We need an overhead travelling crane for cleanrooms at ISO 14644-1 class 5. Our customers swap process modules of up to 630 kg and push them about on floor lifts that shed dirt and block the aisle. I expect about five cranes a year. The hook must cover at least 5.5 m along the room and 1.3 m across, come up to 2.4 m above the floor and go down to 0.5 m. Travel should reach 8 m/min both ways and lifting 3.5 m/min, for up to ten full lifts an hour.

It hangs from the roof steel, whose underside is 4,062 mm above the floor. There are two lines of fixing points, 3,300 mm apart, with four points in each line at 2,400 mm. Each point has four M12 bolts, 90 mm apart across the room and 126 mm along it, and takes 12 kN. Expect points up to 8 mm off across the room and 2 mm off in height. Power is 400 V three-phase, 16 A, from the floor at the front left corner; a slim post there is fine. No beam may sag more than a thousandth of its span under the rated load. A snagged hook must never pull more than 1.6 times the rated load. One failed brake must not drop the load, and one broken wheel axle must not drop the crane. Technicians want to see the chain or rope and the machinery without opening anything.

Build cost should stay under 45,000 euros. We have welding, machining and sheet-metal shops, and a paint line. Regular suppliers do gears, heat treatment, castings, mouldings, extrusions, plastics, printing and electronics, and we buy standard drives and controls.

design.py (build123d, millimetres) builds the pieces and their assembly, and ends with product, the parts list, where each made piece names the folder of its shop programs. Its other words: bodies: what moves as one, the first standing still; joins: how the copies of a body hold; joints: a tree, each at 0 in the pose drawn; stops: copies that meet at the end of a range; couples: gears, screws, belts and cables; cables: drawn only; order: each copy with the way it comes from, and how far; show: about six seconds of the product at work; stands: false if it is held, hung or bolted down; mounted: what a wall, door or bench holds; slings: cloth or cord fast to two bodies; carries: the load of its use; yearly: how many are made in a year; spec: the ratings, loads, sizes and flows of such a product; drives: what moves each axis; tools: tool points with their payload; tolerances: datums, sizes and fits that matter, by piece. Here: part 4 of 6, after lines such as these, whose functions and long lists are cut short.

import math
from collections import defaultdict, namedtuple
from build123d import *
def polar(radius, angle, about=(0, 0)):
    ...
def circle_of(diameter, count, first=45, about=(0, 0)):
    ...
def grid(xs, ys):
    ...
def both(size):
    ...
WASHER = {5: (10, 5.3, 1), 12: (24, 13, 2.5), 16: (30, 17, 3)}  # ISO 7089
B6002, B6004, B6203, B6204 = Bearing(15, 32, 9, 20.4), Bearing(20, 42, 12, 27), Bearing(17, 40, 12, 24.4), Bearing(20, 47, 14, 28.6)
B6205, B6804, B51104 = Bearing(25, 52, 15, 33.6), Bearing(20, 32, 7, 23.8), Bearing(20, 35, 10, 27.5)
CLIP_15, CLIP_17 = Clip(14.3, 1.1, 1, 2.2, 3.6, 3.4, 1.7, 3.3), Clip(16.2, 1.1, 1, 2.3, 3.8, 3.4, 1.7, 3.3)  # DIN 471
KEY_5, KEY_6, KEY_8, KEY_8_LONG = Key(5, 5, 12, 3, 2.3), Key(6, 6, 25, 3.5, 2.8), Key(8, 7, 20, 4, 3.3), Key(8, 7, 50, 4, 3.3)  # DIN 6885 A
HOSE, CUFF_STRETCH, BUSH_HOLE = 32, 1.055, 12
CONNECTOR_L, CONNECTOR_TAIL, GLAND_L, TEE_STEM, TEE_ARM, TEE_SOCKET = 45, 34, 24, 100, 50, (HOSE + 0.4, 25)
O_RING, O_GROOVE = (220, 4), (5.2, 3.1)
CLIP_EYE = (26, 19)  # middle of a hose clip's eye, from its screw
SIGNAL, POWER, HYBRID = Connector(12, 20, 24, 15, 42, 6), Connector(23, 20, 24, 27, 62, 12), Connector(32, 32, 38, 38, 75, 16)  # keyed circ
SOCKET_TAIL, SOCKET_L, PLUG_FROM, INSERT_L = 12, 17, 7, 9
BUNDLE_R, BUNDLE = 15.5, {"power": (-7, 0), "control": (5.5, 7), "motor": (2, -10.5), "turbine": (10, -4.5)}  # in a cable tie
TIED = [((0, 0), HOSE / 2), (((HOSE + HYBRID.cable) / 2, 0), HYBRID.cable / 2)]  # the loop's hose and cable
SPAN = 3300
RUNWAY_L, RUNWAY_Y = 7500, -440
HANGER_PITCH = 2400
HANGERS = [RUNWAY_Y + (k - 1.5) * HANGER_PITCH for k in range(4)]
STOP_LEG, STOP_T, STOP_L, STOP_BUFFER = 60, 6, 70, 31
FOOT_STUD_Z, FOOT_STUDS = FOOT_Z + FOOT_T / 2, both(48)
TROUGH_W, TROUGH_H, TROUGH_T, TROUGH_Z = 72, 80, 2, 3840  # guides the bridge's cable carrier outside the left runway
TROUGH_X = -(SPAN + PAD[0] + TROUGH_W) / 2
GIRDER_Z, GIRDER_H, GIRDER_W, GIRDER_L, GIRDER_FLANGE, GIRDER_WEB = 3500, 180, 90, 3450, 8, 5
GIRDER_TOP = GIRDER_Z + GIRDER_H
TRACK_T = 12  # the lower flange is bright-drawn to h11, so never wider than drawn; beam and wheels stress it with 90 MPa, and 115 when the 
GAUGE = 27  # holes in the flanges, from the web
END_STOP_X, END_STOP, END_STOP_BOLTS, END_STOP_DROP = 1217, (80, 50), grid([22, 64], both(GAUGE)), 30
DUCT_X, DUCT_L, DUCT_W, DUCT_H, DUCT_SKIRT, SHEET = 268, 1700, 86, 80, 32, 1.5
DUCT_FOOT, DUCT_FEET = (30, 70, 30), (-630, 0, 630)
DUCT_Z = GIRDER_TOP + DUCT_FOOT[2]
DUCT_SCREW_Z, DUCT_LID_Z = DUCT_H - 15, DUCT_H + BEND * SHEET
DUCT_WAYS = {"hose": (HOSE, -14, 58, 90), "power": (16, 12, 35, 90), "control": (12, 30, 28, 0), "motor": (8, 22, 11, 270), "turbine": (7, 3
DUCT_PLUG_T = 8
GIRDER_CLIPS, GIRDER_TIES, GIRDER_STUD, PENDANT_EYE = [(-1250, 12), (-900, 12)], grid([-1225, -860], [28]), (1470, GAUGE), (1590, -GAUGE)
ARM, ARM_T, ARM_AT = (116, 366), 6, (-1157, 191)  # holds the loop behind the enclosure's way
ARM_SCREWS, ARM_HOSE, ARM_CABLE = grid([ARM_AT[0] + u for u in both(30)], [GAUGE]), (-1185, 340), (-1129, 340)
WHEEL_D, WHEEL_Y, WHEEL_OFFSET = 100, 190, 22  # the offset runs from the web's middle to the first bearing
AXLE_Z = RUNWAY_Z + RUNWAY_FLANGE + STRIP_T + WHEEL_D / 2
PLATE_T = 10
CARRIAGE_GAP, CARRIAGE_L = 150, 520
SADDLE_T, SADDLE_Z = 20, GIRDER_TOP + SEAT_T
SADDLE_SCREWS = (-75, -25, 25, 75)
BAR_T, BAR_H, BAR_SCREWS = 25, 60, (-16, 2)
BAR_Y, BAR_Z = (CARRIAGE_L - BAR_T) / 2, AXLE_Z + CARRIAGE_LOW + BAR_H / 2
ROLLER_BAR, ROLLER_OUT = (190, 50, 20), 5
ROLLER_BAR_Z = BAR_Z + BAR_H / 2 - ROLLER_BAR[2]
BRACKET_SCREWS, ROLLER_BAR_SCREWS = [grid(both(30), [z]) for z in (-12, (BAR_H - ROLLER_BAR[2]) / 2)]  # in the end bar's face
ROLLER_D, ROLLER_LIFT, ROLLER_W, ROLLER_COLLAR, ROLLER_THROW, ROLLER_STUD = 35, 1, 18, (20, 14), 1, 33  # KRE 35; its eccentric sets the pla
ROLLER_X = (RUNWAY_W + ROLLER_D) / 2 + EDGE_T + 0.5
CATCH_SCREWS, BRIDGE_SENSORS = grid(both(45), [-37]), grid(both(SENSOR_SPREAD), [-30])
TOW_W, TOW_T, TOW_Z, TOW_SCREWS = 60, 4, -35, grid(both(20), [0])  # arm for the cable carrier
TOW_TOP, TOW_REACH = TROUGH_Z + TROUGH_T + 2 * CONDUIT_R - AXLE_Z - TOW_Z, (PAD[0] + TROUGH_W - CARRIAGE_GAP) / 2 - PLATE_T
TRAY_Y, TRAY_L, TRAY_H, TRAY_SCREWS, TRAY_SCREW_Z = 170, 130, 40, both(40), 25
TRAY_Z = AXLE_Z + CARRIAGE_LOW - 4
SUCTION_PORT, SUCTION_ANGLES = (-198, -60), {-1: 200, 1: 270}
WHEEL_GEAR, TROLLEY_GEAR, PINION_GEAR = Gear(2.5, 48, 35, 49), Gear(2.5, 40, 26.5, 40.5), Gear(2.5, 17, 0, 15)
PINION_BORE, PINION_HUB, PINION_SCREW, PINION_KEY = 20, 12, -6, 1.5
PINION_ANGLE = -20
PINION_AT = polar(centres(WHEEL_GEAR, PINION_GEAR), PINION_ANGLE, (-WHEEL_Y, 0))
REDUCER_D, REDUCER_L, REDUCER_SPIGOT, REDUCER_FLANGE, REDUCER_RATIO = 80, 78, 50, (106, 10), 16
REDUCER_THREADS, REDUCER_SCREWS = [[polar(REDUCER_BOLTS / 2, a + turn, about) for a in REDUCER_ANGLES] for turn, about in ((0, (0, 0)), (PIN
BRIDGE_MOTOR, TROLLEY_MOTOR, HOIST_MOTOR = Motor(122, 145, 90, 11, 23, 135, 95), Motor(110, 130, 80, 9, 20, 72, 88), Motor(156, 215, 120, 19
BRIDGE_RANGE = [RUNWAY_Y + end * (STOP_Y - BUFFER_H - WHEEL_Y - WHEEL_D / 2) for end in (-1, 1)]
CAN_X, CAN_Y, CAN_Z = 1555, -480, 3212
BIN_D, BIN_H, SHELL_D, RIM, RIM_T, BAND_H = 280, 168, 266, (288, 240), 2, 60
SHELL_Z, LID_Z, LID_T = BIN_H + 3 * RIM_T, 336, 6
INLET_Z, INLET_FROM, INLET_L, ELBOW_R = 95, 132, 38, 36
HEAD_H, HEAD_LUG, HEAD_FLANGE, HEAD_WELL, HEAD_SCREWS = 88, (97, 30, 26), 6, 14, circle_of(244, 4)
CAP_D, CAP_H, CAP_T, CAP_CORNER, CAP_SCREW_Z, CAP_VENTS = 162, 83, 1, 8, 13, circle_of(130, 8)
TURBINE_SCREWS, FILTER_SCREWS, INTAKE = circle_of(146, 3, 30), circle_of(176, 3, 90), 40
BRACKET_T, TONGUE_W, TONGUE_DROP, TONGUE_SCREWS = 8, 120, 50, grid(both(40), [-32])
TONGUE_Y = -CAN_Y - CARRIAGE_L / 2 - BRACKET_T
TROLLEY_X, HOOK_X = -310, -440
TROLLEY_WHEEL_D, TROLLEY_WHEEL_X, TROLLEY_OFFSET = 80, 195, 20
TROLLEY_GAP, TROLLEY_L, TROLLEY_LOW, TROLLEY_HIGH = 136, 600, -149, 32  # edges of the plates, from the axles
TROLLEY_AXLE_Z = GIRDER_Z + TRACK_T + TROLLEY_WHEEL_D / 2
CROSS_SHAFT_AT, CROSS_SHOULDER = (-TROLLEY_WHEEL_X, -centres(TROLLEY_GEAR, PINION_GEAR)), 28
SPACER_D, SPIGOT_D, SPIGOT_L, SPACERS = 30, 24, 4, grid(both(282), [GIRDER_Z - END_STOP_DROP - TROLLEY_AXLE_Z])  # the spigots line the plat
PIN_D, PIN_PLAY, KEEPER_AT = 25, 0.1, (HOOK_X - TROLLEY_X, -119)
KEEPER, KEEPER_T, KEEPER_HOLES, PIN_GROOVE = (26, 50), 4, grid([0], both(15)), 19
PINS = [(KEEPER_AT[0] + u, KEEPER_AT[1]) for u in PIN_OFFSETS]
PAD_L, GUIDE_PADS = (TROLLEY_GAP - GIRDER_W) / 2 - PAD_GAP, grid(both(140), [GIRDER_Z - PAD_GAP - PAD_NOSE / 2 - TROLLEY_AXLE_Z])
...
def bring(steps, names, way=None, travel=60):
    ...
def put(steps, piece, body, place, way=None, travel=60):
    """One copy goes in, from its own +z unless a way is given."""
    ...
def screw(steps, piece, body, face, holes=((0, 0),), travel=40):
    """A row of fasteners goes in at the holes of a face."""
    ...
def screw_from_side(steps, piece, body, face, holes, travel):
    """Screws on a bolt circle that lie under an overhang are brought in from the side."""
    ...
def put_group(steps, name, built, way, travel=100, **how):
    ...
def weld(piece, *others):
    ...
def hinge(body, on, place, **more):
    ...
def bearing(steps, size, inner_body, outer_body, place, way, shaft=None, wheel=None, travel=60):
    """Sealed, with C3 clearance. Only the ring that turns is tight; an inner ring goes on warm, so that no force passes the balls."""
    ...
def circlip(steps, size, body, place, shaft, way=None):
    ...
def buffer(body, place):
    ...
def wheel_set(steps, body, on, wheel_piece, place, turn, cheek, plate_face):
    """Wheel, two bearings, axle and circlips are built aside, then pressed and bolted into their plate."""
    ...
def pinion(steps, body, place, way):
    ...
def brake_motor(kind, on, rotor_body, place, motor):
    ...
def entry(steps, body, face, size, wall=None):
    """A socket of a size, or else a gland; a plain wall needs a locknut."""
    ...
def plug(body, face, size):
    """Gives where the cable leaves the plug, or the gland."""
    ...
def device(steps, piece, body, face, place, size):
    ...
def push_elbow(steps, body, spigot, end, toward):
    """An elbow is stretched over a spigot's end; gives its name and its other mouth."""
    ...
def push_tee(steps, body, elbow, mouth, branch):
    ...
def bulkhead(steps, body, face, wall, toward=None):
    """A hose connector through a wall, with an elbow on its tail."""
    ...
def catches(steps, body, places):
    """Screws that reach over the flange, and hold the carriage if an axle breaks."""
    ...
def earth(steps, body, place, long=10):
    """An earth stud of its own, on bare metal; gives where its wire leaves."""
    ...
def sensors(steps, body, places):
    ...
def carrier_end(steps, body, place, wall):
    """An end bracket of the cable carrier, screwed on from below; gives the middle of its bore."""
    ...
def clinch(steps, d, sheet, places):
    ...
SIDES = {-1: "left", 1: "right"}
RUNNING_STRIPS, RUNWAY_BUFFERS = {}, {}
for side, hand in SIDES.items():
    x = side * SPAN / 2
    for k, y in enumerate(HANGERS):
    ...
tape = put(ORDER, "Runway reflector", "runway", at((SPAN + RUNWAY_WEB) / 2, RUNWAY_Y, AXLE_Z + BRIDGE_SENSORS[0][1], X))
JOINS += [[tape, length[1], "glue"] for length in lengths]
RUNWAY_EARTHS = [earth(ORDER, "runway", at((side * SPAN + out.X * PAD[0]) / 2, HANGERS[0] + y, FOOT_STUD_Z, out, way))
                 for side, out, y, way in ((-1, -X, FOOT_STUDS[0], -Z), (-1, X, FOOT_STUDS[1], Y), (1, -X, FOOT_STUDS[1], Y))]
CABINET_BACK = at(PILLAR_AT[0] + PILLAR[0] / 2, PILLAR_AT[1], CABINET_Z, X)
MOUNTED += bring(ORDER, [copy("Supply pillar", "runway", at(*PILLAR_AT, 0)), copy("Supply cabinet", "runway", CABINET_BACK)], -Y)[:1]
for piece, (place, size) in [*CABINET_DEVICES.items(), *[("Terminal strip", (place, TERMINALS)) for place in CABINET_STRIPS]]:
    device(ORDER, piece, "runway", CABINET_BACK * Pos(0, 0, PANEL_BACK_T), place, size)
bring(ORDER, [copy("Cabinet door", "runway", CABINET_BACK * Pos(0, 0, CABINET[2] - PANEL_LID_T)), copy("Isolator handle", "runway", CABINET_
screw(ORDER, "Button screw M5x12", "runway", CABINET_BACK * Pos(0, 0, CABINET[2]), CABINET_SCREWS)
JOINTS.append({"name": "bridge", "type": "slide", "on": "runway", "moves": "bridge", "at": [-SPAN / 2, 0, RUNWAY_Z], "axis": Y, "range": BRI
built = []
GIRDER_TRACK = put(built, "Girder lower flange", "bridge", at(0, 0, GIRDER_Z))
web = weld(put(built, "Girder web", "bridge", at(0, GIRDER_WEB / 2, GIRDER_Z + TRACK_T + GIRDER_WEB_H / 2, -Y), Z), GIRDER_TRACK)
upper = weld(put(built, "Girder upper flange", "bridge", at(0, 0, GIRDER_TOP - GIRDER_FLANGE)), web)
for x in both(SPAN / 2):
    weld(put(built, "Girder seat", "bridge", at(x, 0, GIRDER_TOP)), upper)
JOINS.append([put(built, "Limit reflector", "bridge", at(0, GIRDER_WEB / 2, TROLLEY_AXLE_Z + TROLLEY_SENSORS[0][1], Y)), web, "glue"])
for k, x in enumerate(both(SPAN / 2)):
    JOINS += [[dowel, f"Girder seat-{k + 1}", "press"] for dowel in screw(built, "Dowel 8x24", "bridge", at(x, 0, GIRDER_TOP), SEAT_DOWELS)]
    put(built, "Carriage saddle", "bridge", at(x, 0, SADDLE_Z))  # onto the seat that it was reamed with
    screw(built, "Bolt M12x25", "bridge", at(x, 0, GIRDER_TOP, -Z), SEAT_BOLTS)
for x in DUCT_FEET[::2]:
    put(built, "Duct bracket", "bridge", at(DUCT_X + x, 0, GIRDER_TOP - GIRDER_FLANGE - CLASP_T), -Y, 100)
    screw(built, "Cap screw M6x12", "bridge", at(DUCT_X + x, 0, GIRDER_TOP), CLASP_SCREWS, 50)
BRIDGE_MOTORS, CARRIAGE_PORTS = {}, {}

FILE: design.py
for side, hand in SIDES.items():
    x, inward, outer_face = side * SPAN / 2, X * -side, CARRIAGE_GAP / 2 + PLATE_T
    for out, which, piece, strip in zip((inward, -inward), ("inner", "outer"), ("Carriage drive plate", "Carriage outer plate"), RUNNING_STRIPS[side]):
        built, face = [], at(x + out.X * outer_face, 0, AXLE_Z, out)
        cheek = put(built, piece, "bridge", at(x + out.X * (outer_face - PLATE_T / 2) - PLATE_T / 2, 0, AXLE_Z, X))
        if which == "inner":
            port = Pos(0, *SUCTION_PORT) * face * Pos(0, 0, -PLATE_T)
            spigot = weld(put(built, "Hose spigot", "bridge", port), cheek)
        elif hand == "right":
            BRIDGE_LIMITS = sensors(built, "bridge", [Pos(0, *point) * face for point in BRIDGE_SENSORS])
        catches(built, "bridge", [Pos(0, *point) * face for point in CATCH_SCREWS])
        for y, where in zip(both(WHEEL_Y), ("front", "rear")):
            body, driven = f"{hand} {which} {where} wheel", (which, where) == ("inner", "front")
            wheel = wheel_set(built, body, "bridge", "Bridge drive wheel" if driven else "Bridge wheel", at(x + out.X * WHEEL_OFFSET, y, AXLE_Z, out), out.X * PINION_ANGLE, cheek, outer_face - WHEEL_OFFSET)
            COUPLES.append({"follows": body, "drive": "bridge", "between": [wheel, strip], "friction": True})
            if which == "inner":
                STOPS.append({"joint": "bridge", "at": BRIDGE_RANGE[y > 0], "between": [wheel, RUNWAY_BUFFERS[side, 1 if y > 0 else -1]]})
            if driven:
                shaft, rotor = f"{hand} pinion", f"{hand} rotor"
                flange = at(face.position.X, PINION_AT[0], AXLE_Z + PINION_AT[1], -out)
                case, turned = [flange * Rot(0, 0, side * (PINION_ANGLE - teeth * 360 / PINION_GEAR.teeth)) for teeth in (0, 4)]  # the set screw points up
                BRIDGE_MOTORS[side] = flange * Location((0, 0, -REDUCER_L), (0, 0, -90 * side))
                hinge(shaft, "bridge", flange)
                unit = [*brake_motor("Bridge", "bridge", rotor, BRIDGE_MOTORS[side], BRIDGE_MOTOR), copy("Bridge reducer case", "bridge", case), copy("Bridge reducer output", shaft, turned)]
                bring(built, unit, out)
                screw(built, "Cap screw M6x20", "bridge", case * Pos(0, 0, PLATE_T), REDUCER_THREADS)
                gear = pinion(built, shaft, turned * at(0, 0, REDUCER_PINION, -Z), -out)
                COUPLES += [{"follows": shaft, "drive": body, "ratio": WHEEL_GEAR.teeth / PINION_GEAR.teeth, "between": [gear, wheel]},
                            {"follows": rotor, "drive": shaft, "ratio": REDUCER_RATIO, "between": [unit[0], unit[-1]], "unit": True}]
                DRIVES.append({"joint": "bridge", "by": [unit[1], unit[0]], "rated": 1000, "peak": 1800, "speed": 156, "brake": True})  # 1.27 N m x 45.2 x 0.89 on a radius of 50
        put_group(ORDER, f"{hand} {which} plate", built, out)
        screw(ORDER, "Cap screw M10x30", "bridge", Pos(0, 0, SADDLE_Z + SADDLE_T / 2 - AXLE_Z) * face, grid(SADDLE_SCREWS, [0]))
    for end in (-1, 1):
        put(ORDER, "Carriage end bar", "bridge", at(x, end * BAR_Y, BAR_Z), Y * end)
        for out in (X, -X):
            screw(ORDER, "Cap screw M8x25", "bridge", at(x + out.X * outer_face, end * BAR_Y, BAR_Z, out, Z), grid(BAR_SCREWS, [0]))
        if hand == "left":  # this runway guides the bridge; the right carriage floats by 6 each way, which takes up the span's error
            built, bar = [], at(x, end * (CARRIAGE_L + ROLLER_BAR[1]) / 2, ROLLER_BAR_Z, Z, X * end)
            put(built, "Roller bar", "bridge", bar)
            for u in both(ROLLER_X):
                place, body = bar * Pos(u, ROLLER_OUT + ROLLER_THROW, ROLLER_BAR[2]), f"guide roller {len(PLACES['Guide roller']) + 1}"
                bring(built, [copy("Guide roller stud", "bridge", place), copy("Guide roller", body, place * Pos(0, 0, ROLLER_LIFT))], Z)
                for piece, under in (("Washer M16", 0), ("Fine nut M16", WASHER[16][2])):
                    put(built, piece, "bridge", place * at(0, 0, -ROLLER_BAR[2] - under, -Z))
                hinge(body, "bridge", place)
            put_group(ORDER, f"roller bar {len(PLACES['Roller bar'])}", built, Y * end)
            screw(ORDER, "Cap screw M8x70", "bridge", at(x, end * (CARRIAGE_L / 2 + ROLLER_BAR[1]), BAR_Z, Y * end, X * -end), ROLLER_BAR_SCREWS, 80)
        put(ORDER, "Dust tray", "bridge", at(x, end * TRAY_Y, TRAY_Z), -Z)
        for out in (X, -X):
            screw(ORDER, "Button screw M5x10", "bridge", at(x + out.X * (outer_face + SHEET), end * TRAY_Y, TRAY_Z + TRAY_SCREW_Z, out), grid(TRAY_SCREWS, [0]))
    elbow, CARRIAGE_PORTS[side] = push_elbow(ORDER, "bridge", spigot, port * Pos(0, 0, INLET_L), Vector(0, *polar(1, SUCTION_ANGLES[side])))
CARRIAGE_TEE = push_tee(ORDER, "bridge", elbow, CARRIAGE_PORTS[1], -X)

# ---- Cable carrier: its troughs go on once the left carriage is closed
for y in HANGERS[:-1]:
    put(ORDER, "Carrier trough", "runway", at(TROUGH_X, y + HANGER_PITCH / 2, TROUGH_Z), -X)
    screw(ORDER, "Button screw M5x10", "runway", at(TROUGH_X + TROUGH_W / 2 - TROUGH_T, y + HANGER_PITCH / 2, FOOT_STUD_Z, -X), grid(both(HANGER_PITCH / 2 - FOOT_STUDS[1]), [0]), 90)
FIXED_END = carrier_end(ORDER, "runway", at(TROUGH_X, RUNWAY_Y, TROUGH_Z + TROUGH_T), TROUGH_T)
built, TOW = [], at(-(SPAN + CARRIAGE_GAP) / 2 - PLATE_T, 0, AXLE_Z + TOW_Z, -X, -Y)
put(built, "Tow arm", "bridge", TOW)
MOVING_END = carrier_end(built, "bridge", at(TROUGH_X, 0, AXLE_Z + TOW_Z + TOW_TOP), TOW_T)
put_group(ORDER, "tow arm set", built, -X)
screw(ORDER, "Cap screw M6x12", "bridge", TOW * Pos(0, 0, TOW_T), TOW_SCREWS)

# ---- Trolley: the rear plate brings the drive, the front plate closes it round the girder
JOINTS.append({"name": "trolley", "type": "slide", "on": "bridge", "moves": "trolley", "at": [TROLLEY_X, 0, GIRDER_Z], "axis": X, "range": TROLLEY_RANGE})


def on_trolley(point, y, up):
    return at(TROLLEY_X + point[0], y, TROLLEY_AXLE_Z + point[1], up)


CROSS = on_trolley(CROSS_SHAFT_AT, 0, Y) * Rot(0, 0, -90)
WORM = on_trolley(CROSS_SHAFT_AT, CARRIER_Y + WORM_PLATE_T, Y)
TROLLEY_MOTOR_AT = WORM * at(WORM_NECK, WORM_CENTRES, WORM_MIDDLE, -X, -Z)
hinge("cross shaft", "trolley", CROSS)
WORM_UNIT = [*brake_motor("Trolley", "trolley", "trolley rotor", TROLLEY_MOTOR_AT, TROLLEY_MOTOR), copy("Trolley reducer case", "trolley", WORM), copy("Trolley worm wheel", "cross shaft", WORM * Rot(0, 0, -90))]

for out, which, piece in ((Y, "rear", "Trolley drive plate"), (-Y, "front", "Trolley plate")):
    built, y = [], out.Y * CARRIER_Y
    cheek = put(built, piece, "trolley", at(TROLLEY_X, out.Y * TROLLEY_GAP / 2, TROLLEY_AXLE_Z, out, X * -out.Y))
    if which == "front":
        port = on_trolley(NOZZLE_AT, -TROLLEY_GAP / 2, out)
        NOZZLE = push_elbow(built, "trolley", weld(put(built, "Hose spigot", "trolley", port), cheek), port * Pos(0, 0, INLET_L), Z)[1]
    screw(built, "Guide pad", "trolley", on_trolley((0, GUIDE_PADS[0][1]), out.Y * TROLLEY_GAP / 2, -out), [(x, 0) for x, _ in GUIDE_PADS])
    screw(built, "Cap screw M6x25", "trolley", on_trolley((0, GUIDE_PADS[0][1]), y, out), [(x, 0) for x, _ in GUIDE_PADS])
    catches(built, "trolley", [on_trolley(point, y, out) for point in TROLLEY_CATCHES])
    if which == "rear":
        TROLLEY_LIMITS = sensors(built, "trolley", [on_trolley(point, y, out) for point in TROLLEY_SENSORS])
        shaft = []
        cross_shaft = put(shaft, "Cross shaft", "cross shaft", CROSS)
        for z in CROSS_SHAFT_KEYS[:2]:
            put(shaft, "Key 6x6x25", "cross shaft", CROSS * at(PINION_BORE / 2 - KEY_6.sunk, 0, z, X, Z))
        gears = [pinion(shaft, "cross shaft", CROSS * at(0, 0, CROSS_PINION), Y)]
        bearing(built, 6804, "cross shaft", "trolley", CROSS * at(0, 0, y, -Z), Y, cross_shaft)
        put_group(built, "cross shaft set", shaft, -Y)
        circlip(built, 20, "cross shaft", CROSS * Pos(0, 0, y), cross_shaft)
        put(built, "Key 6x6x25", "cross shaft", CROSS * at(PINION_BORE / 2 - KEY_6.sunk, 0, CROSS_SHAFT_KEYS[2], X, Z))
    else:
        gears.append(pinion(ORDER, "cross shaft", CROSS * at(0, 0, -CROSS_PINION, -Z), -Y))
    for x, where in zip(both(TROLLEY_WHEEL_X), ("left", "right")):
        body = f"trolley {which} {where} wheel"
        wheel = wheel_set(built, body, "trolley", "Trolley drive wheel" if x < 0 else "Trolley wheel", on_trolley((x, 0), out.Y * TROLLEY_OFFSET, out), 180 / TROLLEY_GEAR.teeth, cheek, CARRIER_Y - TROLLEY_OFFSET)
        if (which, where) == ("front", "left"):
            COUPLES.append({"follows": body, "drive": "cross shaft", "ratio": PINION_GEAR.teeth / TROLLEY_GEAR.teeth, "between": [wheel, gears[1]]})
        else:
            COUPLES.append({"follows": body, "drive": "trolley", "between": [wheel, GIRDER_TRACK], "friction": True})
        if (which, where) == ("rear", "left"):
            COUPLES += [{"follows": "cross shaft", "drive": body, "ratio": -TROLLEY_GEAR.teeth / PINION_GEAR.teeth, "between": [gears[0], wheel]},
                        {"follows": "trolley rotor", "drive": "cross shaft", "ratio": WORM_RATIO, "between": [WORM_UNIT[0], WORM_UNIT[-1]], "unit": True}]
    for x in both(CARRIER_X):
        bracket = at(TROLLEY_X + x, y, BOX_TOP, Z, X * out.Y)
        put(built, "Cover bracket", "trolley", bracket, out)
        screw(built, "Cap screw M6x12", "trolley", bracket * at(0, CARRIER_T, 0, Y, Z), grid(CARRIER_SCREWS, [0]))
    if which == "rear":
        screw(built, "Trolley spacer", "trolley", on_trolley((0, 0), TROLLEY_GAP / 2, -Y), SPACERS)
    else:
        TROLLEY_EARTH = earth(built, "trolley", on_trolley(TROLLEY_STUD, y, out) * Rot(0, 0, -90))
        put_group(ORDER, "front trolley plate", built, out)
    for fastener, over in (("Washer M12", 0), ("Cap screw M12x30", WASHER[12][2])):
        screw(built if which == "rear" else ORDER, fastener, "trolley", on_trolley((0, SPACERS[0][1]), y + out.Y * over, out), [(x, 0) for x, _ in SPACERS])
    if which == "rear":
        put_group(ORDER, "rear trolley plate", built, out, 200)
bearing(ORDER, 6804, "cross shaft", "trolley", CROSS * at(0, 0, -CARRIER_Y), -Y, cross_shaft)
circlip(ORDER, 20, "cross shaft", CROSS * at(0, 0, -CARRIER_Y, -Z), cross_shaft)
DRIVES.append({"joint": "trolley", "by": [WORM_UNIT[1], WORM_UNIT[0]], "rated": 415, "peak": 750, "speed": 159, "brake": True})  # 0.64 N m x 35.3 x 0.74 on a radius of 40
for k, end in enumerate((-1, 1)):
    heel = at(end * END_STOP_X, 0, GIRDER_Z, Y * end, X * end)
    put(ORDER, "Trolley stop", "bridge", heel, -Z)
    screw(ORDER, "Bolt M10x30", "bridge", heel * at(0, STOP_T, 0, Y), END_STOP_BOLTS)
    screw(ORDER, "Nut M10", "bridge", heel * at(0, -TRACK_T, 0, -Y), END_STOP_BOLTS)
    STOPS.append({"joint": "trolley", "at": TROLLEY_RANGE[k], "between": [f"Trolley spacer-{k + 1}", buffer("bridge", heel * at(0, END_STOP_DROP, 0, -X))]})

# ---- Enclosure frame, raised with its roof and the upper cover's ends
built = []
LEFT, RIGHT, REAR = BOX_X - BAY_W + TUBE / 2, BOX_X + BAY_W - TUBE / 2, (BOX_D - TUBE) / 2
FRONT, BAY, MIDDLE = -REAR, -REAR - BAY_STEP, BOX_Z + BOX_H / 2
POSTS = [(LEFT, REAR), (LEFT, FRONT), (BOX_X - TUBE / 2, FRONT), (BOX_X + TUBE / 2, BAY), (RIGHT, BAY), (RIGHT, REAR)]
WALLS = [("Left rail", (LEFT, 0), -X), ("Front rail", (BOX_X - BAY_W / 2, FRONT), -Y), ("Step rail", (BOX_X + TUBE / 2, BAY + (TUBE + BAY_STEP) / 2), -X),
         ("Front rail", (BOX_X + BAY_W / 2, BAY), -Y), ("Right rail", (RIGHT, -BAY_STEP / 2), X), ("Rear rail", (BOX_X, REAR), Y)]
posts, rails = [], [[]]
for corner, (piece, middle, out) in zip(POSTS, WALLS):
    posts.append(weld(put(built, "Frame post", "trolley", at(*corner, MIDDLE, X, Z), Z, 320), *rails[-1]))
    rails.append([weld(put(built, piece, "trolley", at(*middle, MIDDLE + up.Z * RAIL_LINES[1], up, up.cross(out))), posts[-1]) for up in (-Z, Z)])
weld(posts[0], *rails[-1])
tops = []
for piece, x, y, front in zip(("Left cross rail", "Right cross rail"), both((UPPER_W - TUBE) / 2), (0, -BAY_STEP / 2), (rails[2], rails[4])):
    cross = weld(put(built, piece, "trolley", at(TROLLEY_X + x, y, BOX_TOP - TUBE / 2, Z, Y)), front[1], rails[6][1])
    for out in (-Y, Y):
        end = X * math.copysign(1, x)
        tops.append(weld(put(built, "Upper post", "trolley", at(TROLLEY_X + x, out.Y * (UPPER_D - TUBE) / 2, BOX_TOP + UPPER_H / 2, end, end.cross(out)), Z), cross))
for k, out in enumerate((-Y, Y)):
    weld(put(built, "Upper rail", "trolley", at(TROLLEY_X, out.Y * (UPPER_D - TUBE) / 2, BOX_TOP + UPPER_H - TUBE / 2, Z, Z.cross(out))), *tops[k::2])
weld(put(built, "Control rail", "trolley", at(CONTROL_RAILS[1], -BAY_STEP / 2, BOX_TOP - TUBE / 2, Z, Y)), rails[4][1], rails[6][1])
for piece, (_, *rows) in FRAME.items():
    for k, place in enumerate(PLACES[piece], 1):
        for row, way in zip(rows, TUBE_FACES):
            if row:
                JOINS += [[nut, f"{piece}-{k}", "stake"] for nut in screw(built, "Rivet nut M5", "trolley", place * at(*(way * TUBE / 2), way), grid(row, [0]), 14)]
put(built, "Roof pane", "trolley", at(BOX_X, 0, BOX_TOP), travel=300)
INNER_ELBOWS, INNER_TEES = [], []
STRAPS = [(x + u, y) for (x, y), u in zip(FRONT_LINES, STRAP_AT)]
screw(built, "Button screw M5x16", "trolley", at(BOX_X, 0, BOX_TOP + PANE_T), [hole for hole in DECK_HOLES if hole not in STRAPS])


def glaze(steps, piece, face, holes, frame=None, slant=Z * 0, ports=()):
    """A pane gets its hose connectors on the bench, and is screwed on under its bezel."""
    way, built = (own(face) * 3 + slant).normalized(), [] if ports else steps
    put(built, piece, "trolley", face, way)
    for port, toward in ports:
        INNER_ELBOWS.append(bulkhead(built, "trolley", port, PANE_T, toward))
    if piece == "Left pane":
        INNER_TEES.append(push_tee(built, "trolley", *INNER_ELBOWS[-1], -Z))
        tee = JOINS[-1][0]
        JOINS.append([put(built, "Tee orifice", "trolley", INNER_TEES[0] * at(TEE_ARM, 0, 0, X)), tee, "glue"])
    if ports:
        put_group(steps, piece.lower(), built, way, 120)
    if frame:
        put(steps, frame, "trolley", face * Pos(0, 0, PANE_T), way)
    screw(steps, "Button screw M5x16", "trolley", face * Pos(0, 0, PANE_T + BEZEL_T * bool(frame)), holes, 20)


for piece, out in (("Upper left pane", -X), ("Upper right pane", X)):
    glaze(built, piece, at(TROLLEY_X + out.X * UPPER_W / 2, 0, UPPER_PANE_Z, out, Z.cross(out)), END_HOLES, slant=Z)
put_group(ORDER, "enclosure", built, -Z, 400)
screw(ORDER, "Button screw M5x16", "trolley", at(TROLLEY_X, 0, BOX_TOP + CARRIER_T), grid(both((UPPER_W - TUBE) / 2), CARRIER_NUTS))
LOOP_SOCKET = at(TROLLEY_X - UPPER_W / 2 - PANE_T, *CABLE_PORT, -X)
entry(ORDER, "trolley", LOOP_SOCKET, HYBRID, PANE_T)

# ---- Hoist, built on the bench
HOIST = at(HOOK_X, CHAIN_R, CHAIN_WHEEL_Z, X)


def on_hoist(point, z, up=Z, turn=0):
    return HOIST * Location((*point, 0), (0, 0, turn)) * at(0, 0, z, up)


def key_in(steps, key, body, shaft, d, z):
    put(steps, f"Key {key.wide}x{key.high}x{key.long}", body, shaft * at(d / 2 - key.sunk, 0, z, X, Z), travel=10)


STAGES = [("Third shaft", THIRD_AT, 6004, ("Second gear", SECOND_GEAR, KEY_8, THIRD_KEY)), ("Second shaft", SECOND_AT, 6002, ("First gear", FIRST_GEAR, KEY_5, SECOND_KEY)),
          ("Input shaft", INPUT_AT, 6002, None)]
STAGE_RATIO = GEAR_3.teeth / PINION_3.teeth
OUT_OF_MESH = [on_hoist(polar(1, toward), 0).position - HOIST.position for toward in STAGE_ANGLES]
SIDESTEP = 6  # the second shaft comes in this far aside, so that its bearing passes the second gear
built = []
case = put(built, "Gear case", "trolley", HOIST)
OUTPUT_SEAL, INPUT_SEAL = [on_hoist(point, CASE_FLOOR + kind.width + 7.5, -Z) for point, kind in ((OUTPUT_AT, B6205), (INPUT_AT, B6002))]
JOINS.append([put(built, "Shaft seal 30", "trolley", OUTPUT_SEAL, X), case, "press"])
JOINS += [[dowel, case, "press"] for dowel in screw(built, "Dowel 8x80", "trolley", on_hoist(OUTPUT_AT, 2 - GUIDE_T - GUIDE_DOWEL_DEPTHS[0]), GUIDE_DOWELS)]
put(built, "Inner chain guide", "trolley", HOIST)
wheel = put(built, "Chain wheel", "chain wheel", HOIST, travel=120)
hinge("chain wheel", "trolley", HOIST, range=[0, math.degrees(LIFT / CHAIN_R)])
bearing(built, 6205, "chain wheel", "trolley", on_hoist(OUTPUT_AT, CASE_FLOOR), -X, wheel, travel=90)
key_in(built, KEY_8_LONG, "chain wheel", HOIST, OUTPUT_BORE, OUTPUT_KEY)
output_gear = copy("Output gear", "chain wheel", HOIST)
driven, driven_body, turn = output_gear, "chain wheel", 0
for (piece, point, size, carried), toward in zip(STAGES, STAGE_ANGLES):
    turn = (toward - (turn - toward) * STAGE_RATIO) % 360  # a gap faces a tooth
    body, place, stage = piece.lower(), on_hoist(point, 0, Z, turn), []
    shaft = put(stage, piece, body, place)
    hinge(body, "trolley", place)
    COUPLES.append({"follows": body, "drive": driven_body, "ratio": -STAGE_RATIO, "between": [shaft, driven]})
    if carried:
        name, shape, key, z = carried
        bearing(stage, size, body, "trolley", on_hoist(point, CASE_FLOOR), X, shaft)  # its seat is blind, so it goes onto the bare shaft first
        key_in(stage, key, body, place, shape.inside[0][0], z)
        driven, driven_body = put(stage, name, body, place, -X), body
        circlip(stage, shape.inside[0][0], body, on_hoist(point, shape.start, -Z), shaft)
    else:
        bearing(built, size, body, "trolley", on_hoist(point, CASE_FLOOR), -X, shaft)  # a sleeve backs its inner ring through the empty seal bore
    built.append({"group": body + " set", "steps": stage})
INPUT = place
meshed = [{"put": [output_gear]}, {"put": ["@third shaft set"], "from": OUT_OF_MESH[0], "travel": 60}]
put_group(built, "last stage", meshed, -X, 130)  # they go in together, as the gear overhangs the third shaft's bearing
JOINS.append([output_gear, wheel, "press"])
circlip(built, OUTPUT_BORE, "chain wheel", on_hoist(OUTPUT_AT, OUTPUT_HUB, -Z), wheel)
built += [{"put": ["@second shaft set"], "path": [-X * (B6002.width + 1), OUT_OF_MESH[1] * SIDESTEP, -X * 120], "lead": lead(PINION_2), "at": on_hoist(SECOND_AT, 0).position},
          {"put": ["@input shaft set"], "from": -X, "travel": 130, "lead": lead(PINION_1), "at": INPUT.position}]
JOINS.append([put(built, "Shaft seal 15", "trolley", INPUT_SEAL, X, 120), case, "press"])
for piece, point, size, _ in STAGES:
    bearing(built, size, piece.lower(), "trolley", on_hoist(point, COVER_FLOOR, -Z), -X, piece + "-1", travel=110)
JOINS += [[dowel, case, "press"] for dowel in bring(built, [copy("Dowel 5x16", "trolley", on_hoist(point, CASE_SPLIT - 8)) for point in CASE_DOWELS], -X)]
cover = put(built, "Gear cover", "trolley", HOIST, -X, 150)  # closed on 0.4 l of fluid grease, with flange sealant on the split
bring(built, [copy("Cap screw M6x60", "trolley", on_hoist(point, COVER_FACE + CASE_SINK[1], -Z)) for point in CASE_SCREWS], -X, 80)
JOINS.append([put(built, "Shaft seal 15", "trolley", on_hoist(INPUT_AT, COVER_FACE + 1), -X, 100), cover, "press"])
put(built, "Expansion chamber", "trolley", on_hoist(BREATHER_AT, COVER_FACE, -Z))
for k, z in enumerate(BRAKE_KEYS):
    key_in(built, KEY_5, "input shaft", INPUT, 14, z)
    bring(built, [copy("Hoist brake", "trolley", on_hoist(INPUT_AT, COVER_FACE - k * BRAKE_L, -Z)), copy("Hoist brake disc", "input shaft", INPUT * at(0, 0, COVER_FACE - k * BRAKE_L, -Z))], -X, 100)
screw(built, "Cap screw M5x110", "trolley", on_hoist(INPUT_AT, COVER_FACE - 2 * BRAKE_L, -Z), BRAKE_SCREWS, 120)
put(built, "Chain stripper", "trolley", on_hoist(OUTPUT_AT, -STRIPPER_T / 2), -Z)
put(built, "Chain guide", "trolley", HOIST)
screw(built, "Guide spacer", "trolley", on_hoist(OUTPUT_AT, -GUIDE_T), GUIDE_SCREWS, 60)
welded = []
lug = put(welded, "Suspension lug", "trolley", on_hoist((-CHAIN_R, LUG_LOW), 0))
for point in PINS:
    for out in (-Y, Y):
        weld(put(welded, "Pin sleeve", "trolley", on_trolley(point, out.Y * LUG[0] / 2, out)), lug)
put_group(built, "lug set", welded, X)
circlip(built, 15, "input shaft", INPUT * Pos(0, 0, CLUTCH_FROM - CLIP_15.thick), shaft)
key_in(built, KEY_5, "input shaft", INPUT, 15, CLUTCH_KEY)
drive, HOIST_MOTOR_AT = [], on_hoist(INPUT_AT, BELL_END, -Z) * Rot(0, 0, 180)
motor = bring(drive, [copy("Hoist motor stator", "trolley", HOIST_MOTOR_AT), copy("Hoist motor rotor", "input shaft", INPUT * at(0, 0, BELL_END, -Z)), copy("Hoist motor housing", "trolley", HOIST_MOTOR_AT)])
bring(drive, [copy(piece, "input shaft", INPUT) for piece in ("Slip clutch hub", "Slip clutch drum")], -X)
put(drive, "Clutch bell", "trolley", on_hoist(INPUT_AT, 0), -X, 80)
put(drive, "Motor plate", "trolley", HOIST, -X)
screw(drive, "Cap screw M6x90", "trolley", on_hoist(INPUT_AT, GUIDE_T + MOTOR_SINK, -Z), MOTOR_SCREWS, 110)
put_group(built, "hoist motor set", drive, X, 80)
DRIVES.append({"joint": "chain wheel", "by": motor[:2], "rated": 268, "peak": 268, "speed": 115, "brake": True})  # 4 m/min; the motor could give 500 N m, but the clutch passes 4.0 N m x 72.9 x 0.92
screw(built, "Cap screw M12x100", "trolley", on_hoist(OUTPUT_AT, MOTOR_PLATE_FACE), LUG_BOLTS, 110)
screw(built, "Cap screw M6x90", "trolley", on_hoist(OUTPUT_AT, MOTOR_PLATE_FACE), GUIDE_SCREWS, 100)
bearing(built, 6205, "chain wheel", "trolley", on_hoist(OUTPUT_AT, -CASE_FLOOR - B6205.width), X, wheel)
circlip(built, 25, "chain wheel", on_hoist(OUTPUT_AT, -CASE_FLOOR), wheel)
SWITCH = on_hoist(OUTPUT_AT, MOTOR_PLATE_FACE)
bring(built, [copy("Hoist limit switch", "trolley", SWITCH), copy("Hoist limit cams", "chain wheel", SWITCH)], X)
screw(built, "Button screw M5x16", "trolley", SWITCH * Pos(0, 0, 6), SWITCH_SCREWS, 90)
put_group(ORDER, "hoist", built, None, path=[[0, 0, -40], [30, 0, 0], [0, 0, -450]])
for point in PINS:
    put(ORDER, "Suspension pin", "trolley", on_trolley(point, 0, Y), -Y, 200)
for out in (-Y, Y):
    put(ORDER, "Pin keeper", "trolley", on_trolley(KEEPER_AT, out.Y * CARRIER_Y, out), -Z, 36)
    screw(ORDER, "Cap screw M6x12", "trolley", on_trolley(KEEPER_AT, out.Y * (CARRIER_Y + KEEPER_T), out), KEEPER_HOLES, 14)
built, WORM_FACE = [], on_trolley(CROSS_SHAFT_AT, CARRIER_Y + WORM_PLATE_T, -Y)
bring(built, WORM_UNIT)
put(built, "Reducer plate", "trolley", WORM_FACE)
screw(built, "Cap screw M6x16", "trolley", WORM_FACE * Pos(0, 0, WORM_PLATE_T), circle_of(WORM_BOLTS, 4))
put_group(ORDER, "trolley drive", built, Y, 250)
bring(ORDER, [copy("Cap screw M6x16", "trolley", WORM_FACE * at(*point, 0, -Z)) for point in WORM_PLATE_SCREWS], Y)

# ---- Control box
built, BACK = [], at(CONTROL_X, CONTROL_Y, CONTROL_Z, -Y)
INSIDE, LID = BACK * Pos(0, 0, CONTROL_T), BACK * Pos(0, 0, CONTROL[1] + CONTROL_T)
control_box = put(built, "Control box", "trolley", BACK)
clinch(built, 4, control_box, [BACK * at(*point, 0, -Z) for point in CONTROL_EARS])
clinch(built, 5, control_box, [BACK * at(*CONTROL_STUD, 0, -Z), *[BACK * at(*point, CONTROL[1] - CONTROL_T, -Z) for point in CONTROL_LID_SCREWS]])
CONTROL_EARTH = earth(built, "trolley", INSIDE * at(*CONTROL_STUD, 0, Z, -X), 8)
for x, size in CONTROL_PORTS.values():
    entry(built, "trolley", BACK * at(x, PORT_ROW, 0, -Z), size, CONTROL_T)
for piece, (place, size) in CONTROL_DEVICES.items():
    device(built, piece, "trolley", INSIDE, place, size)
screw(built, "Standoff M3x10", "trolley", INSIDE * Pos(*BOARD_AT), BOARD_HOLES)
put(built, "Brake board", "trolley", INSIDE * Pos(*BOARD_AT, STANDOFF))
screw(built, "Cap screw M3x6", "trolley", INSIDE * Pos(*BOARD_AT, STANDOFF + BOARD[2]), BOARD_HOLES)
put_group(ORDER, "control box", built, -Z, 300)
for x in CONTROL_RAILS:
    screw(ORDER, "Button screw M5x16", "trolley", at(x, 0, BOX_TOP - TUBE - CONTROL_T, -Z, Y), grid(CONTROL_SCREWS, [0]), 270)
CONTROL_LEADS = {name: plug("trolley", BACK * at(x, PORT_ROW, 0, -Z), size) for name, (x, size) in CONTROL_PORTS.items()}
built = []
clinch(built, 5, put(built, "Control box lid", "trolley", LID * Pos(0, 0, -CONTROL_T)), [LID * at(*point, -CONTROL_T, -Z) for point in LID_NUTS])
LID_EARTH = earth(built, "trolley", LID * at(*LID_STUD, -CONTROL_T - 2, -Z, -X), 6)
bring(built, [copy(piece, "trolley", LID * Pos(*RESISTOR_AT)) for piece in ("Braking resistor", "Resistor terminals")], -Y)
screw(built, "Button screw M5x10", "trolley", LID * Pos(*RESISTOR_AT, EAR_T), RESISTOR_SCREWS)
entry(built, "trolley", LID * Pos(*LID_GLAND), None, CONTROL_T)
put_group(ORDER, "control box lid", built, -Y, 250)
screw(ORDER, "Button screw M5x10", "trolley", LID, CONTROL_LID_SCREWS)

# ---- Floor with the bucket; chain, bellows and hook
RING = at(HOOK_X, 0, RING_Z)
bellows_ring = put(ORDER, "Bellows ring", "trolley", RING, -Z, 150)
screw(ORDER, "Cap screw M4x50", "trolley", RING * at(0, 0, BELLOWS_RING.inside[0][1], -Z), grid(both(RING_SCREW), [0]), 150)
built, welded, BUCKET_AT = [], [], at(HOOK_X, BUCKET_Y, BOX_Z)
floor_pane = put(built, "Floor pane", "trolley", at(BOX_X, 0, BOX_Z - FLOOR_T))
JOINS.append([put(built, "Neck seal", "trolley", at(HOOK_X, 0, BOX_Z)), floor_pane, "glue"])
bucket = put(welded, "Chain bucket", "trolley", BUCKET_AT)
for out in (-X, X):
    weld(put(welded, "Bucket end", "trolley", BUCKET_AT * at(out.X * (BUCKET[0] / 2 - SHEET), 0, SHEET, out, Z.cross(out))), bucket)
put_group(built, "bucket", welded, Z)
bring(built, [copy("Button screw M5x16", "trolley", BUCKET_AT * at(*point, -FLOOR_T, -Z)) for point in BUCKET_BOLTS], -Z)
screw(built, "Sealing washer M5", "trolley", BUCKET_AT * Pos(0, 0, SHEET), BUCKET_BOLTS)
screw(built, "Nut M5", "trolley", BUCKET_AT * Pos(0, 0, SHEET + WASHER[5][2]), BUCKET_BOLTS)
for piece, point in (("Slack chain", (0, 0)), ("Chain stop", (92, 8))):  # heap, stop and fall are one chain, which the motor draws in over the wheel
    JOINS.append([put(built, piece, "trolley", BUCKET_AT * Pos(*point, SHEET), travel=40), bucket, "rests"])
put_group(ORDER, "floor", built, -Z, 200)
bring(ORDER, [copy("Button screw M5x16", "trolley", at(BOX_X + x, y, BOX_Z - FLOOR_T, -Z)) for x, y in DECK_HOLES], -Z)
built, CUP, BOWL = [], at(HOOK_X, 0, CUP_Z), at(HOOK_X, 0, BOWL_Z, Z, Y)
BLOCK = CUP * Pos(0, 0, CUP_FLOOR)
cup = put(built, "Bellows cup", "hook block", CUP)
bring(built, [copy("Hook", "hook", BOWL), copy("Hook latch", "latch", BOWL)], -Z)
bring(built, [copy("Thrust housing washer", "hook block", BLOCK), copy("Thrust balls", "thrust cage", BLOCK * Pos(0, 0, B51104.width / 2)),
              copy("Thrust shaft washer", "hook", BLOCK * at(0, 0, B51104.width, -Z))], Z)
put(built, "Hook nut", "hook", BLOCK * Pos(0, 0, B51104.width))
block = put(built, "Hook block", "hook block", BLOCK)
screw_from_side(built, "Cap screw M6x25", "hook block", CUP * Rot(180, 0, 0), CUP_SCREWS, 27)
fall = put(built, "Chain fall", "hook block", BLOCK * Pos(0, 0, BLOCK_PIN_Z))
pin = put(built, "Chain pin", "hook block", BLOCK * at(0, 0, BLOCK_PIN_Z, Y), travel=70)
JOINS += [[pin, block, "press"], [fall, pin, "linked"]]  # only a light drive: the two set screws keep the pin in
for out in (-Y, Y):
    put(built, "Set screw M8x12", "hook block", BLOCK * at(0, out.Y * BLOCK_D / 2, BLOCK_PIN_Z, out), travel=14)
bellows = put(built, "Bellows", "trolley", at(HOOK_X, 0, NECK_Z), travel=400)
put_group(ORDER, "hook set", built, -Z, 200)
for band, seat in ((copy("Cup band", "hook block", CUP * Pos(0, 0, 12)), cup), (copy("Neck band", "trolley", at(HOOK_X, 0, NECK_Z - 13)), bellows_ring)):
    ORDER.append({"put": [band], "in_place": "wound"})
    JOINS += [[band, bellows, "clamp"], [band, seat, "clamp"]]
JOINTS.append({"name": "lift", "type": "cord", "on": "trolley", "moves": "hook block", "at": RING.position, "axis": -Z, "range": [0, LIFT]})
hinge("hook", "hook block", BLOCK)
hinge("thrust cage", "hook block", BLOCK)
hinge("latch", "hook", BOWL * at(LATCH_PIVOT[0], 0, LATCH_PIVOT[1], -Y), range=[0, 40], holds_by=["Hook latch-1", "Hook-1"])  # the bought hook's own spring shuts it
COUPLES.append({"follows": "lift", "drive": "chain wheel", "ratio": math.radians(CHAIN_R), "drum": wheel})

# ---- Panes, doors and their straps
ENCLOSURE_PORTS = {"Left pane": [(at(BOX_X - BAY_W - PANE_T, y, z, -X), toward) for (y, z), toward in zip(SIDE_PORTS, (Y, -Y))],
                   "Upper front pane": [(at(FRONT_PORT[0], -UPPER_D / 2 - PANE_T, FRONT_PORT[1], -Y), None)]}
for piece, holes, (_, middle, out), frame in (("Left pane", SIDE_HOLES, WALLS[0], None), ("Right pane", SIDE_HOLES, WALLS[4], None), ("Rear pane", REAR_HOLES, WALLS[5], None),
                                              ("Door pane", DOOR_HOLES, WALLS[1], "Door bezel"), ("Door pane", DOOR_HOLES, WALLS[3], "Door bezel")):
    glaze(ORDER, piece, at(*middle, MIDDLE, out, Z.cross(out)) * Pos(0, 0, TUBE / 2), holes, frame, ports=ENCLOSURE_PORTS.get(piece, ()))
glaze(ORDER, "Step pane", at(BOX_X, BAY + (STEP_PANE_W - TUBE) / 2, MIDDLE, -X, -Y), STEP_HOLES, slant=-Y)
for piece, out in (("Upper front pane", -Y), ("Upper rear pane", Y)):
    glaze(ORDER, piece, at(TROLLEY_X, out.Y * UPPER_D / 2, UPPER_PANE_Z, out, Z.cross(out)), UPPER_HOLES, "Upper bezel", Z, ENCLOSURE_PORTS.get(piece, ()))
for piece, out in (("Rear top cover", Y), ("Front top cover", -Y)):
    lid = at(TROLLEY_X, 0, BOX_TOP + UPPER_H, Z, X * out.Y)
    ORDER.append({"put": [copy(piece, "trolley", lid)], "path": [Z * 5, out * 55, Z * 250]})
    screw(ORDER, "Button screw M5x12", "trolley", lid * Pos(0, (UPPER_D - TUBE) / 2, COVER_T), grid(COVER_SCREWS, [0]))
JOINS.append([put(ORDER, "Hose grommet", "trolley", lid * Pos(NOZZLE_AT[0], NOZZLE_Y, COVER_T), travel=20), "Front top cover-1", "press"])
screw(ORDER, "Door strap", "trolley", at(BOX_X, 0, BOX_TOP + PANE_T), STRAPS, 140)
screw(ORDER, "Button screw M5x16", "trolley", at(BOX_X, 0, BOX_TOP + PANE_T + BEZEL_T), STRAPS)

# ---- Duct, hose clips and bridge panel
put(ORDER, "Duct foot", "bridge", at(DUCT_X, 0, GIRDER_TOP))
duct = put(ORDER, "Duct", "bridge", at(DUCT_X, 0, DUCT_Z))

for piece, feet in (("Cap screw M6x40", [0]), ("Cap screw M6x12", DUCT_FEET[::2])):
    screw(ORDER, piece, "bridge", at(DUCT_X, 0, DUCT_Z + SHEET), grid(feet, both(GAUGE)), 120)
for x in (-DUCT_L / 2, DUCT_L / 2 - DUCT_PLUG_T):
    JOINS.append([put(ORDER, "Duct grommet", "bridge", at(DUCT_X + x, 0, DUCT_Z, X), Z, 100), duct, "glue"])
put(ORDER, "Duct lid", "bridge", at(DUCT_X, 0, DUCT_Z))
for out in (-Y, Y):
    screw(ORDER, "Tapping screw 4.2x9.5", "bridge", at(DUCT_X, out.Y * (DUCT_W / 2 + SHEET), DUCT_Z + DUCT_SCREW_Z, out), grid(DUCT_FEET, [0]))
for point in GIRDER_CLIPS:
    put(ORDER, "Hose clip", "bridge", at(*point, GIRDER_TOP, Z, -X))
screw(ORDER, "Button screw M5x10", "bridge", at(0, 0, GIRDER_TOP + 3), GIRDER_CLIPS)
JOINS += [[tie, "Girder upper flange-1", "glue"] for tie in screw(ORDER, "Cable tie", "bridge", at(0, 0, GIRDER_TOP), GIRDER_TIES)]
put(ORDER, "Eye bolt", "bridge", at(*PENDANT_EYE, GIRDER_Z, -Z))
GIRDER_EARTH = earth(ORDER, "bridge", at(*GIRDER_STUD, GIRDER_TOP, Z, -Y))
ARM_Z = GIRDER_TOP - GIRDER_FLANGE - ARM_T
ARM_PORT, ARM_SOCKET = at(*ARM_HOSE, ARM_Z, -Z), at(*ARM_CABLE, ARM_Z, -Z)
put(ORDER, "Loop arm", "bridge", at(*ARM_AT, ARM_Z), Y)
bring(ORDER, [copy("Cap screw M6x12", "bridge", at(*point, ARM_Z, -Z)) for point in ARM_SCREWS], -Z, 20)
ARM_ELBOW = bulkhead(ORDER, "bridge", ARM_PORT, ARM_T, -Y)[1]
entry(ORDER, "bridge", ARM_SOCKET, HYBRID, ARM_T)
LOOP_ENDS = plug("bridge", ARM_SOCKET, HYBRID), plug("trolley", LOOP_SOCKET, HYBRID)  # the loop is changed without opening anything
put(ORDER, "Panel bracket", "bridge", at(PANEL_BRACKET_X, 0, GIRDER_TOP), -Y, 120)
screw(ORDER, "Cap screw M6x12", "bridge", at(PANEL_BRACKET_X, 0, GIRDER_TOP + PANEL_BRACKET_T), PANEL_BRACKET_SCREWS)
PANEL_BACK = at(*PANEL_AT, -Y)
put(ORDER, "Bridge panel", "bridge", PANEL_BACK)
screw(ORDER, "Button screw M5x16", "bridge", PANEL_BACK * Pos(0, 0, PANEL_BACK_T), PANEL_SCREWS)
PANEL_EARTH = earth(ORDER, "bridge", PANEL_BACK * at(*PANEL_STUD, PANEL_BACK_T), 6)
for place in PANEL_STRIPS:
    device(ORDER, "Terminal strip", "bridge", PANEL_BACK * Pos(0, 0, PANEL_BACK_T), place, TERMINALS)
for place, size in PANEL_ENTRIES.values():
    entry(ORDER, "bridge", PANEL_BACK * place, size)
PANEL_LEADS = {name: plug("bridge", PANEL_BACK * place, size) for name, (place, size) in PANEL_ENTRIES.items()}
put(ORDER, "Bridge panel lid", "bridge", PANEL_BACK * Pos(0, 0, PANEL[2] - PANEL_LID_T))
screw(ORDER, "Button screw M5x12", "bridge", PANEL_BACK * Pos(0, 0, PANEL[2]), PANEL_LID_SCREWS)

# ---- Dust extractors: the upper half hangs on the carriage, and the bin is clamped under it
for side, hand in SIDES.items():
    can, inward = at(side * CAN_X, CAN_Y, CAN_Z), at(side * CAN_X, CAN_Y, CAN_Z, Z, X * -side)
    deck_top, built = can * Pos(0, 0, LID_Z + LID_T), []
    put(ORDER, "Can bracket", "bridge", at(side * SPAN / 2, -(CARRIAGE_L + BRACKET_T + side * BRACKET_T) / 2, BAR_Z, Y * side, X * -side), -Z)
    screw(ORDER, "Cap screw M8x25", "bridge", at(side * SPAN / 2, -CARRIAGE_L / 2 - BRACKET_T, BAR_Z, -Y), BRACKET_SCREWS)
    upper_rim = put(built, "Can rim", "bridge", can * Pos(0, 0, SHELL_Z - RIM_T))
    shell = weld(put(built, "Can shell", "bridge", can * Pos(0, 0, SHELL_Z)), upper_rim)
    band = put(built, "Can band", "bridge", can * Pos(0, 0, SHELL_Z), travel=180)
    for place in RIVET_PLACES:
        rivet = put(built, "Blind rivet", "bridge", can * Pos(0, 0, SHELL_Z) * place, travel=12)
        JOINS += [[rivet, sheet, "stake"] for sheet in (band, shell)]
    weld(put(built, "Can lid", "bridge", can * Pos(0, 0, LID_Z)), shell)
    bring(built, [copy("Turbine", "bridge", deck_top), copy("Turbine rotor", "bridge", deck_top)], Z)  # the rotor spins inside the bought unit
    screw(built, "Button screw M5x10", "bridge", deck_top * Pos(0, 0, 4), TURBINE_SCREWS)
    put(built, "Head seal", "bridge", deck_top * Pos(0, 0, O_GROOVE[1] / 2), travel=130)
    head = put(built, "Can head", "bridge", deck_top, travel=130)
    JOINS.append([put(built, "Cable grommet", "bridge", deck_top * at(0, BIN_D / 2 - 3, 24, Y), travel=20), head, "press"])
    screw(built, "Button screw M5x12", "bridge", deck_top * Pos(0, 0, HEAD_FLANGE), HEAD_SCREWS, 90)
    for piece in ("Exhaust filter", "Can cap"):
        put(built, piece, "bridge", deck_top * Pos(0, 0, HEAD_H), travel=100)
    for out in (X, Y, -X, -Y):
        screw(built, "Tapping screw 4.2x22", "bridge", deck_top * at(0, 0, HEAD_H + CAP_SCREW_Z, out) * Pos(0, 0, HEAD_LUG[0]))
    under = can * at(0, 0, LID_Z, -Z, -X)
    put(built, "Dust filter", "bridge", under, travel=200)
    screw(built, "Button screw M5x10", "bridge", under * Pos(0, 0, 4), FILTER_SCREWS)
    put_group(ORDER, f"{hand} extractor", built, -Y)
    screw(ORDER, "Cap screw M6x16", "bridge", can * at(0, TONGUE_Y + BRACKET_T, LID_Z, Y, -X), TONGUE_SCREWS)
    built = []
    bin_shell = put(built, "Can bin", "bridge", inward)
    weld(put(built, "Can base", "bridge", can, -Z), bin_shell)
    inlet = weld(put(built, "Hose spigot", "bridge", inward * at(INLET_FROM, 0, INLET_Z, X)), bin_shell)
    lower_rim = weld(put(built, "Can rim", "bridge", can * Pos(0, 0, BIN_H)), bin_shell)
    put(built, "Can gasket", "bridge", can * Pos(0, 0, BIN_H + RIM_T - 0.5))
    put_group(ORDER, f"{hand} bin", built, -Z)
    clamp = bring(ORDER, [copy(piece, "bridge", inward * Pos(0, 0, BIN_H)) for piece in ("Clamp ring", "Clamp lever")], -Z, 320)[0]
    ORDER[-1]["turn"] = {"at": can.position, "axis": Z, "angle": side * 40}  # the ring is opened, slid up past the inlet and shut over centre
    JOINS += [[clamp, rim, "clamp"] for rim in (upper_rim, lower_rim)]
    push_elbow(ORDER, "bridge", inlet, inward * at(INLET_FROM + INLET_L, 0, INLET_Z, X), Z)

# ======== Cables and hoses
HOSE_FINISH, DARK, LIGHT, EARTH = "#c9c8b6 plastic", "black rubber", "light grey rubber", "green rubber"
CABLES = []


def cable(d, finish, *way, sweep=None):
    """Lays a cable from corner to corner and rounds each one; a body's name stands before the corners that it carries, a number before those that take another sweep."""
    corners = []
    for item in way:
        if isinstance(item, str):
            body = item
        elif isinstance(item, int):
            sweep = item
        else:
            corners.append((body, Vector(item), sweep))
    through = []
    for k, ((first, a, sweep), (second, b, _)) in enumerate(zip(corners, corners[1:])):
        heading, bends = (b - a).normalized(), (k > 0, k < len(corners) - 2)
        turn = min(sweep or 4 * d, (b - a).length / max(sum(bends), 1))
        points = [(first, a + heading * turn * bends[0]), (second, b - heading * turn * bends[1])]
        through += [[body, point, heading] for body, point in points[: 1 + ((points[1][1] - points[0][1]).length > 1)]]
    CABLES.append({"d": d, "finish": finish, "through": through})


def out_of(port, *distances):
    return [(port * Pos(0, 0, far)).position for far in distances]


def along_duct(name, past=40):
    _, y, z, _ = DUCT_WAYS[name]
    return [(DUCT_X + x, y, DUCT_Z + z) for x in (-DUCT_L / 2 - 65, DUCT_L / 2 + past)]


def along_girder(name, start, past, port):
    """From an x through the ties and the duct, and so far past its end across to a plug of the panel."""
    y, z = GIRDER_TIES[0][1] + BUNDLE[name][0], GIRDER_TOP + BUNDLE_R + 2 + BUNDLE[name][1]
    duct, lead = along_duct(name, past), PANEL_LEADS[port].position
    return [(start, y, z), (-790, y, z), *duct, (duct[1][0], lead.Y, lead.Z), lead]


def inside(box, *points):
    """Points in a box, each (across, up, forward from its back)."""
    return [(box * Pos(*point)).position for point in points]


def terminal(device, end, across=0):
    """At a device's foot (-1) or head (1)."""
    (x, y), size = device
    return x + across, y + end * size[1] / 2


def wire(d, finish, body, box, start, end, level, deep, end_deep=None):
    """From one terminal to a level, along it, and on to another."""
    cable(d, finish, body, *inside(box, (*start, deep), (start[0], level, deep), (end[0], level, end_deep or deep), (*end, end_deep or deep)))


def to_socket(d, name, start, deep):
    """From a terminal in the control box down to the row of sockets."""
    x = CONTROL_PORTS[name][0]
    cable(d, DARK, "trolley", *inside(BACK, *dict.fromkeys([(*start, deep), (start[0], PORT_ROW, deep), (x, PORT_ROW, deep), (x, PORT_ROW, SOCKET_TAIL)])))


def from_cabinet(across, back):
    """From the cabinet's terminals, and so far back into the pillar."""
    deep = PANEL_BACK_T + TERMINALS[2] - 6
    return inside(CABINET_BACK, (across, CABINET_STRIPS[0][1] - TERMINALS[1] / 2 + LEDGE, deep), (across, CABINET_PORT_AT, deep), (across, CABINET_PORT_AT, -back))


def tie_to(hose, k, side):
    """Ties a cable to that side of a hose's point; gives the cable's corners before and after."""
    body, point, heading = hose["through"][k]
    place = at(*point, heading, heading.cross(side).cross(heading))
    ORDER.append({"put": [copy("Hose tie", body, place)], "in_place": "tied"})
    return out_of(place * Pos(TIED[1][0]), -50, 50)


ELBOW_X, ELBOW_Z, CLIP_Y, CLIP_Z = CAN_X - INLET_FROM - INLET_L - ELBOW_R, CAN_Z + INLET_Z + ELBOW_R, GIRDER_CLIPS[0][1] - CLIP_EYE[0], GIRDER_TOP + CLIP_EYE[1]
TURBINE_LEAD_Z, MOTOR_LEAD_Z, BRAKE_LEAD_Z, CEILING_Z = CAN_Z + LID_Z + LID_T + 24, CHAIN_WHEEL_Z + 58, CHAIN_WHEEL_Z + INPUT_AT[1] - BRAKE_D / 2, 4058
(NOZZLE_PORT, _), (LOOP_PORT, _) = ENCLOSURE_PORTS["Left pane"]

# Suction: the left can draws through the loop on a tee, and so on the hoist's enclosure and on the room between the trolley's plates; the right can draws on both carriages at their drive gears
cable(HOSE, HOSE_FINISH, "bridge", (-ELBOW_X, CAN_Y, ELBOW_Z), (-ELBOW_X + 6, CAN_Y, 3525), (-1425, -290, 3595), (-1290, -150, 3690), (-1215, -70, 3745), (ARM_HOSE[0], 90, 3740),
      *out_of(ARM_ELBOW, 100, 0), sweep=110)
cable(HOSE, HOSE_FINISH, "bridge", *out_of(ARM_PORT, 16, 400), (-1177, 300, 2820), (-1063, 250, 2660), "trolley", (-903, 170, 2645), (-780, 110, 2830), (-845, 70, 3075), *out_of(LOOP_PORT, 160, 16), sweep=110)
LOOP_HOSE = CABLES[-1]
cable(HOSE, HOSE_FINISH, "trolley", *out_of(INNER_TEES[0], -26), INNER_ELBOWS[0][1].position)
cable(HOSE, HOSE_FINISH, "trolley", *out_of(NOZZLE_PORT, 16, 115), (-735, -340, 3255), (-590, -330, 3290), (-550, -290, 3500), (-480, -250, 3650), (-410, -190, 3695), *out_of(NOZZLE, 125, 0), sweep=70)
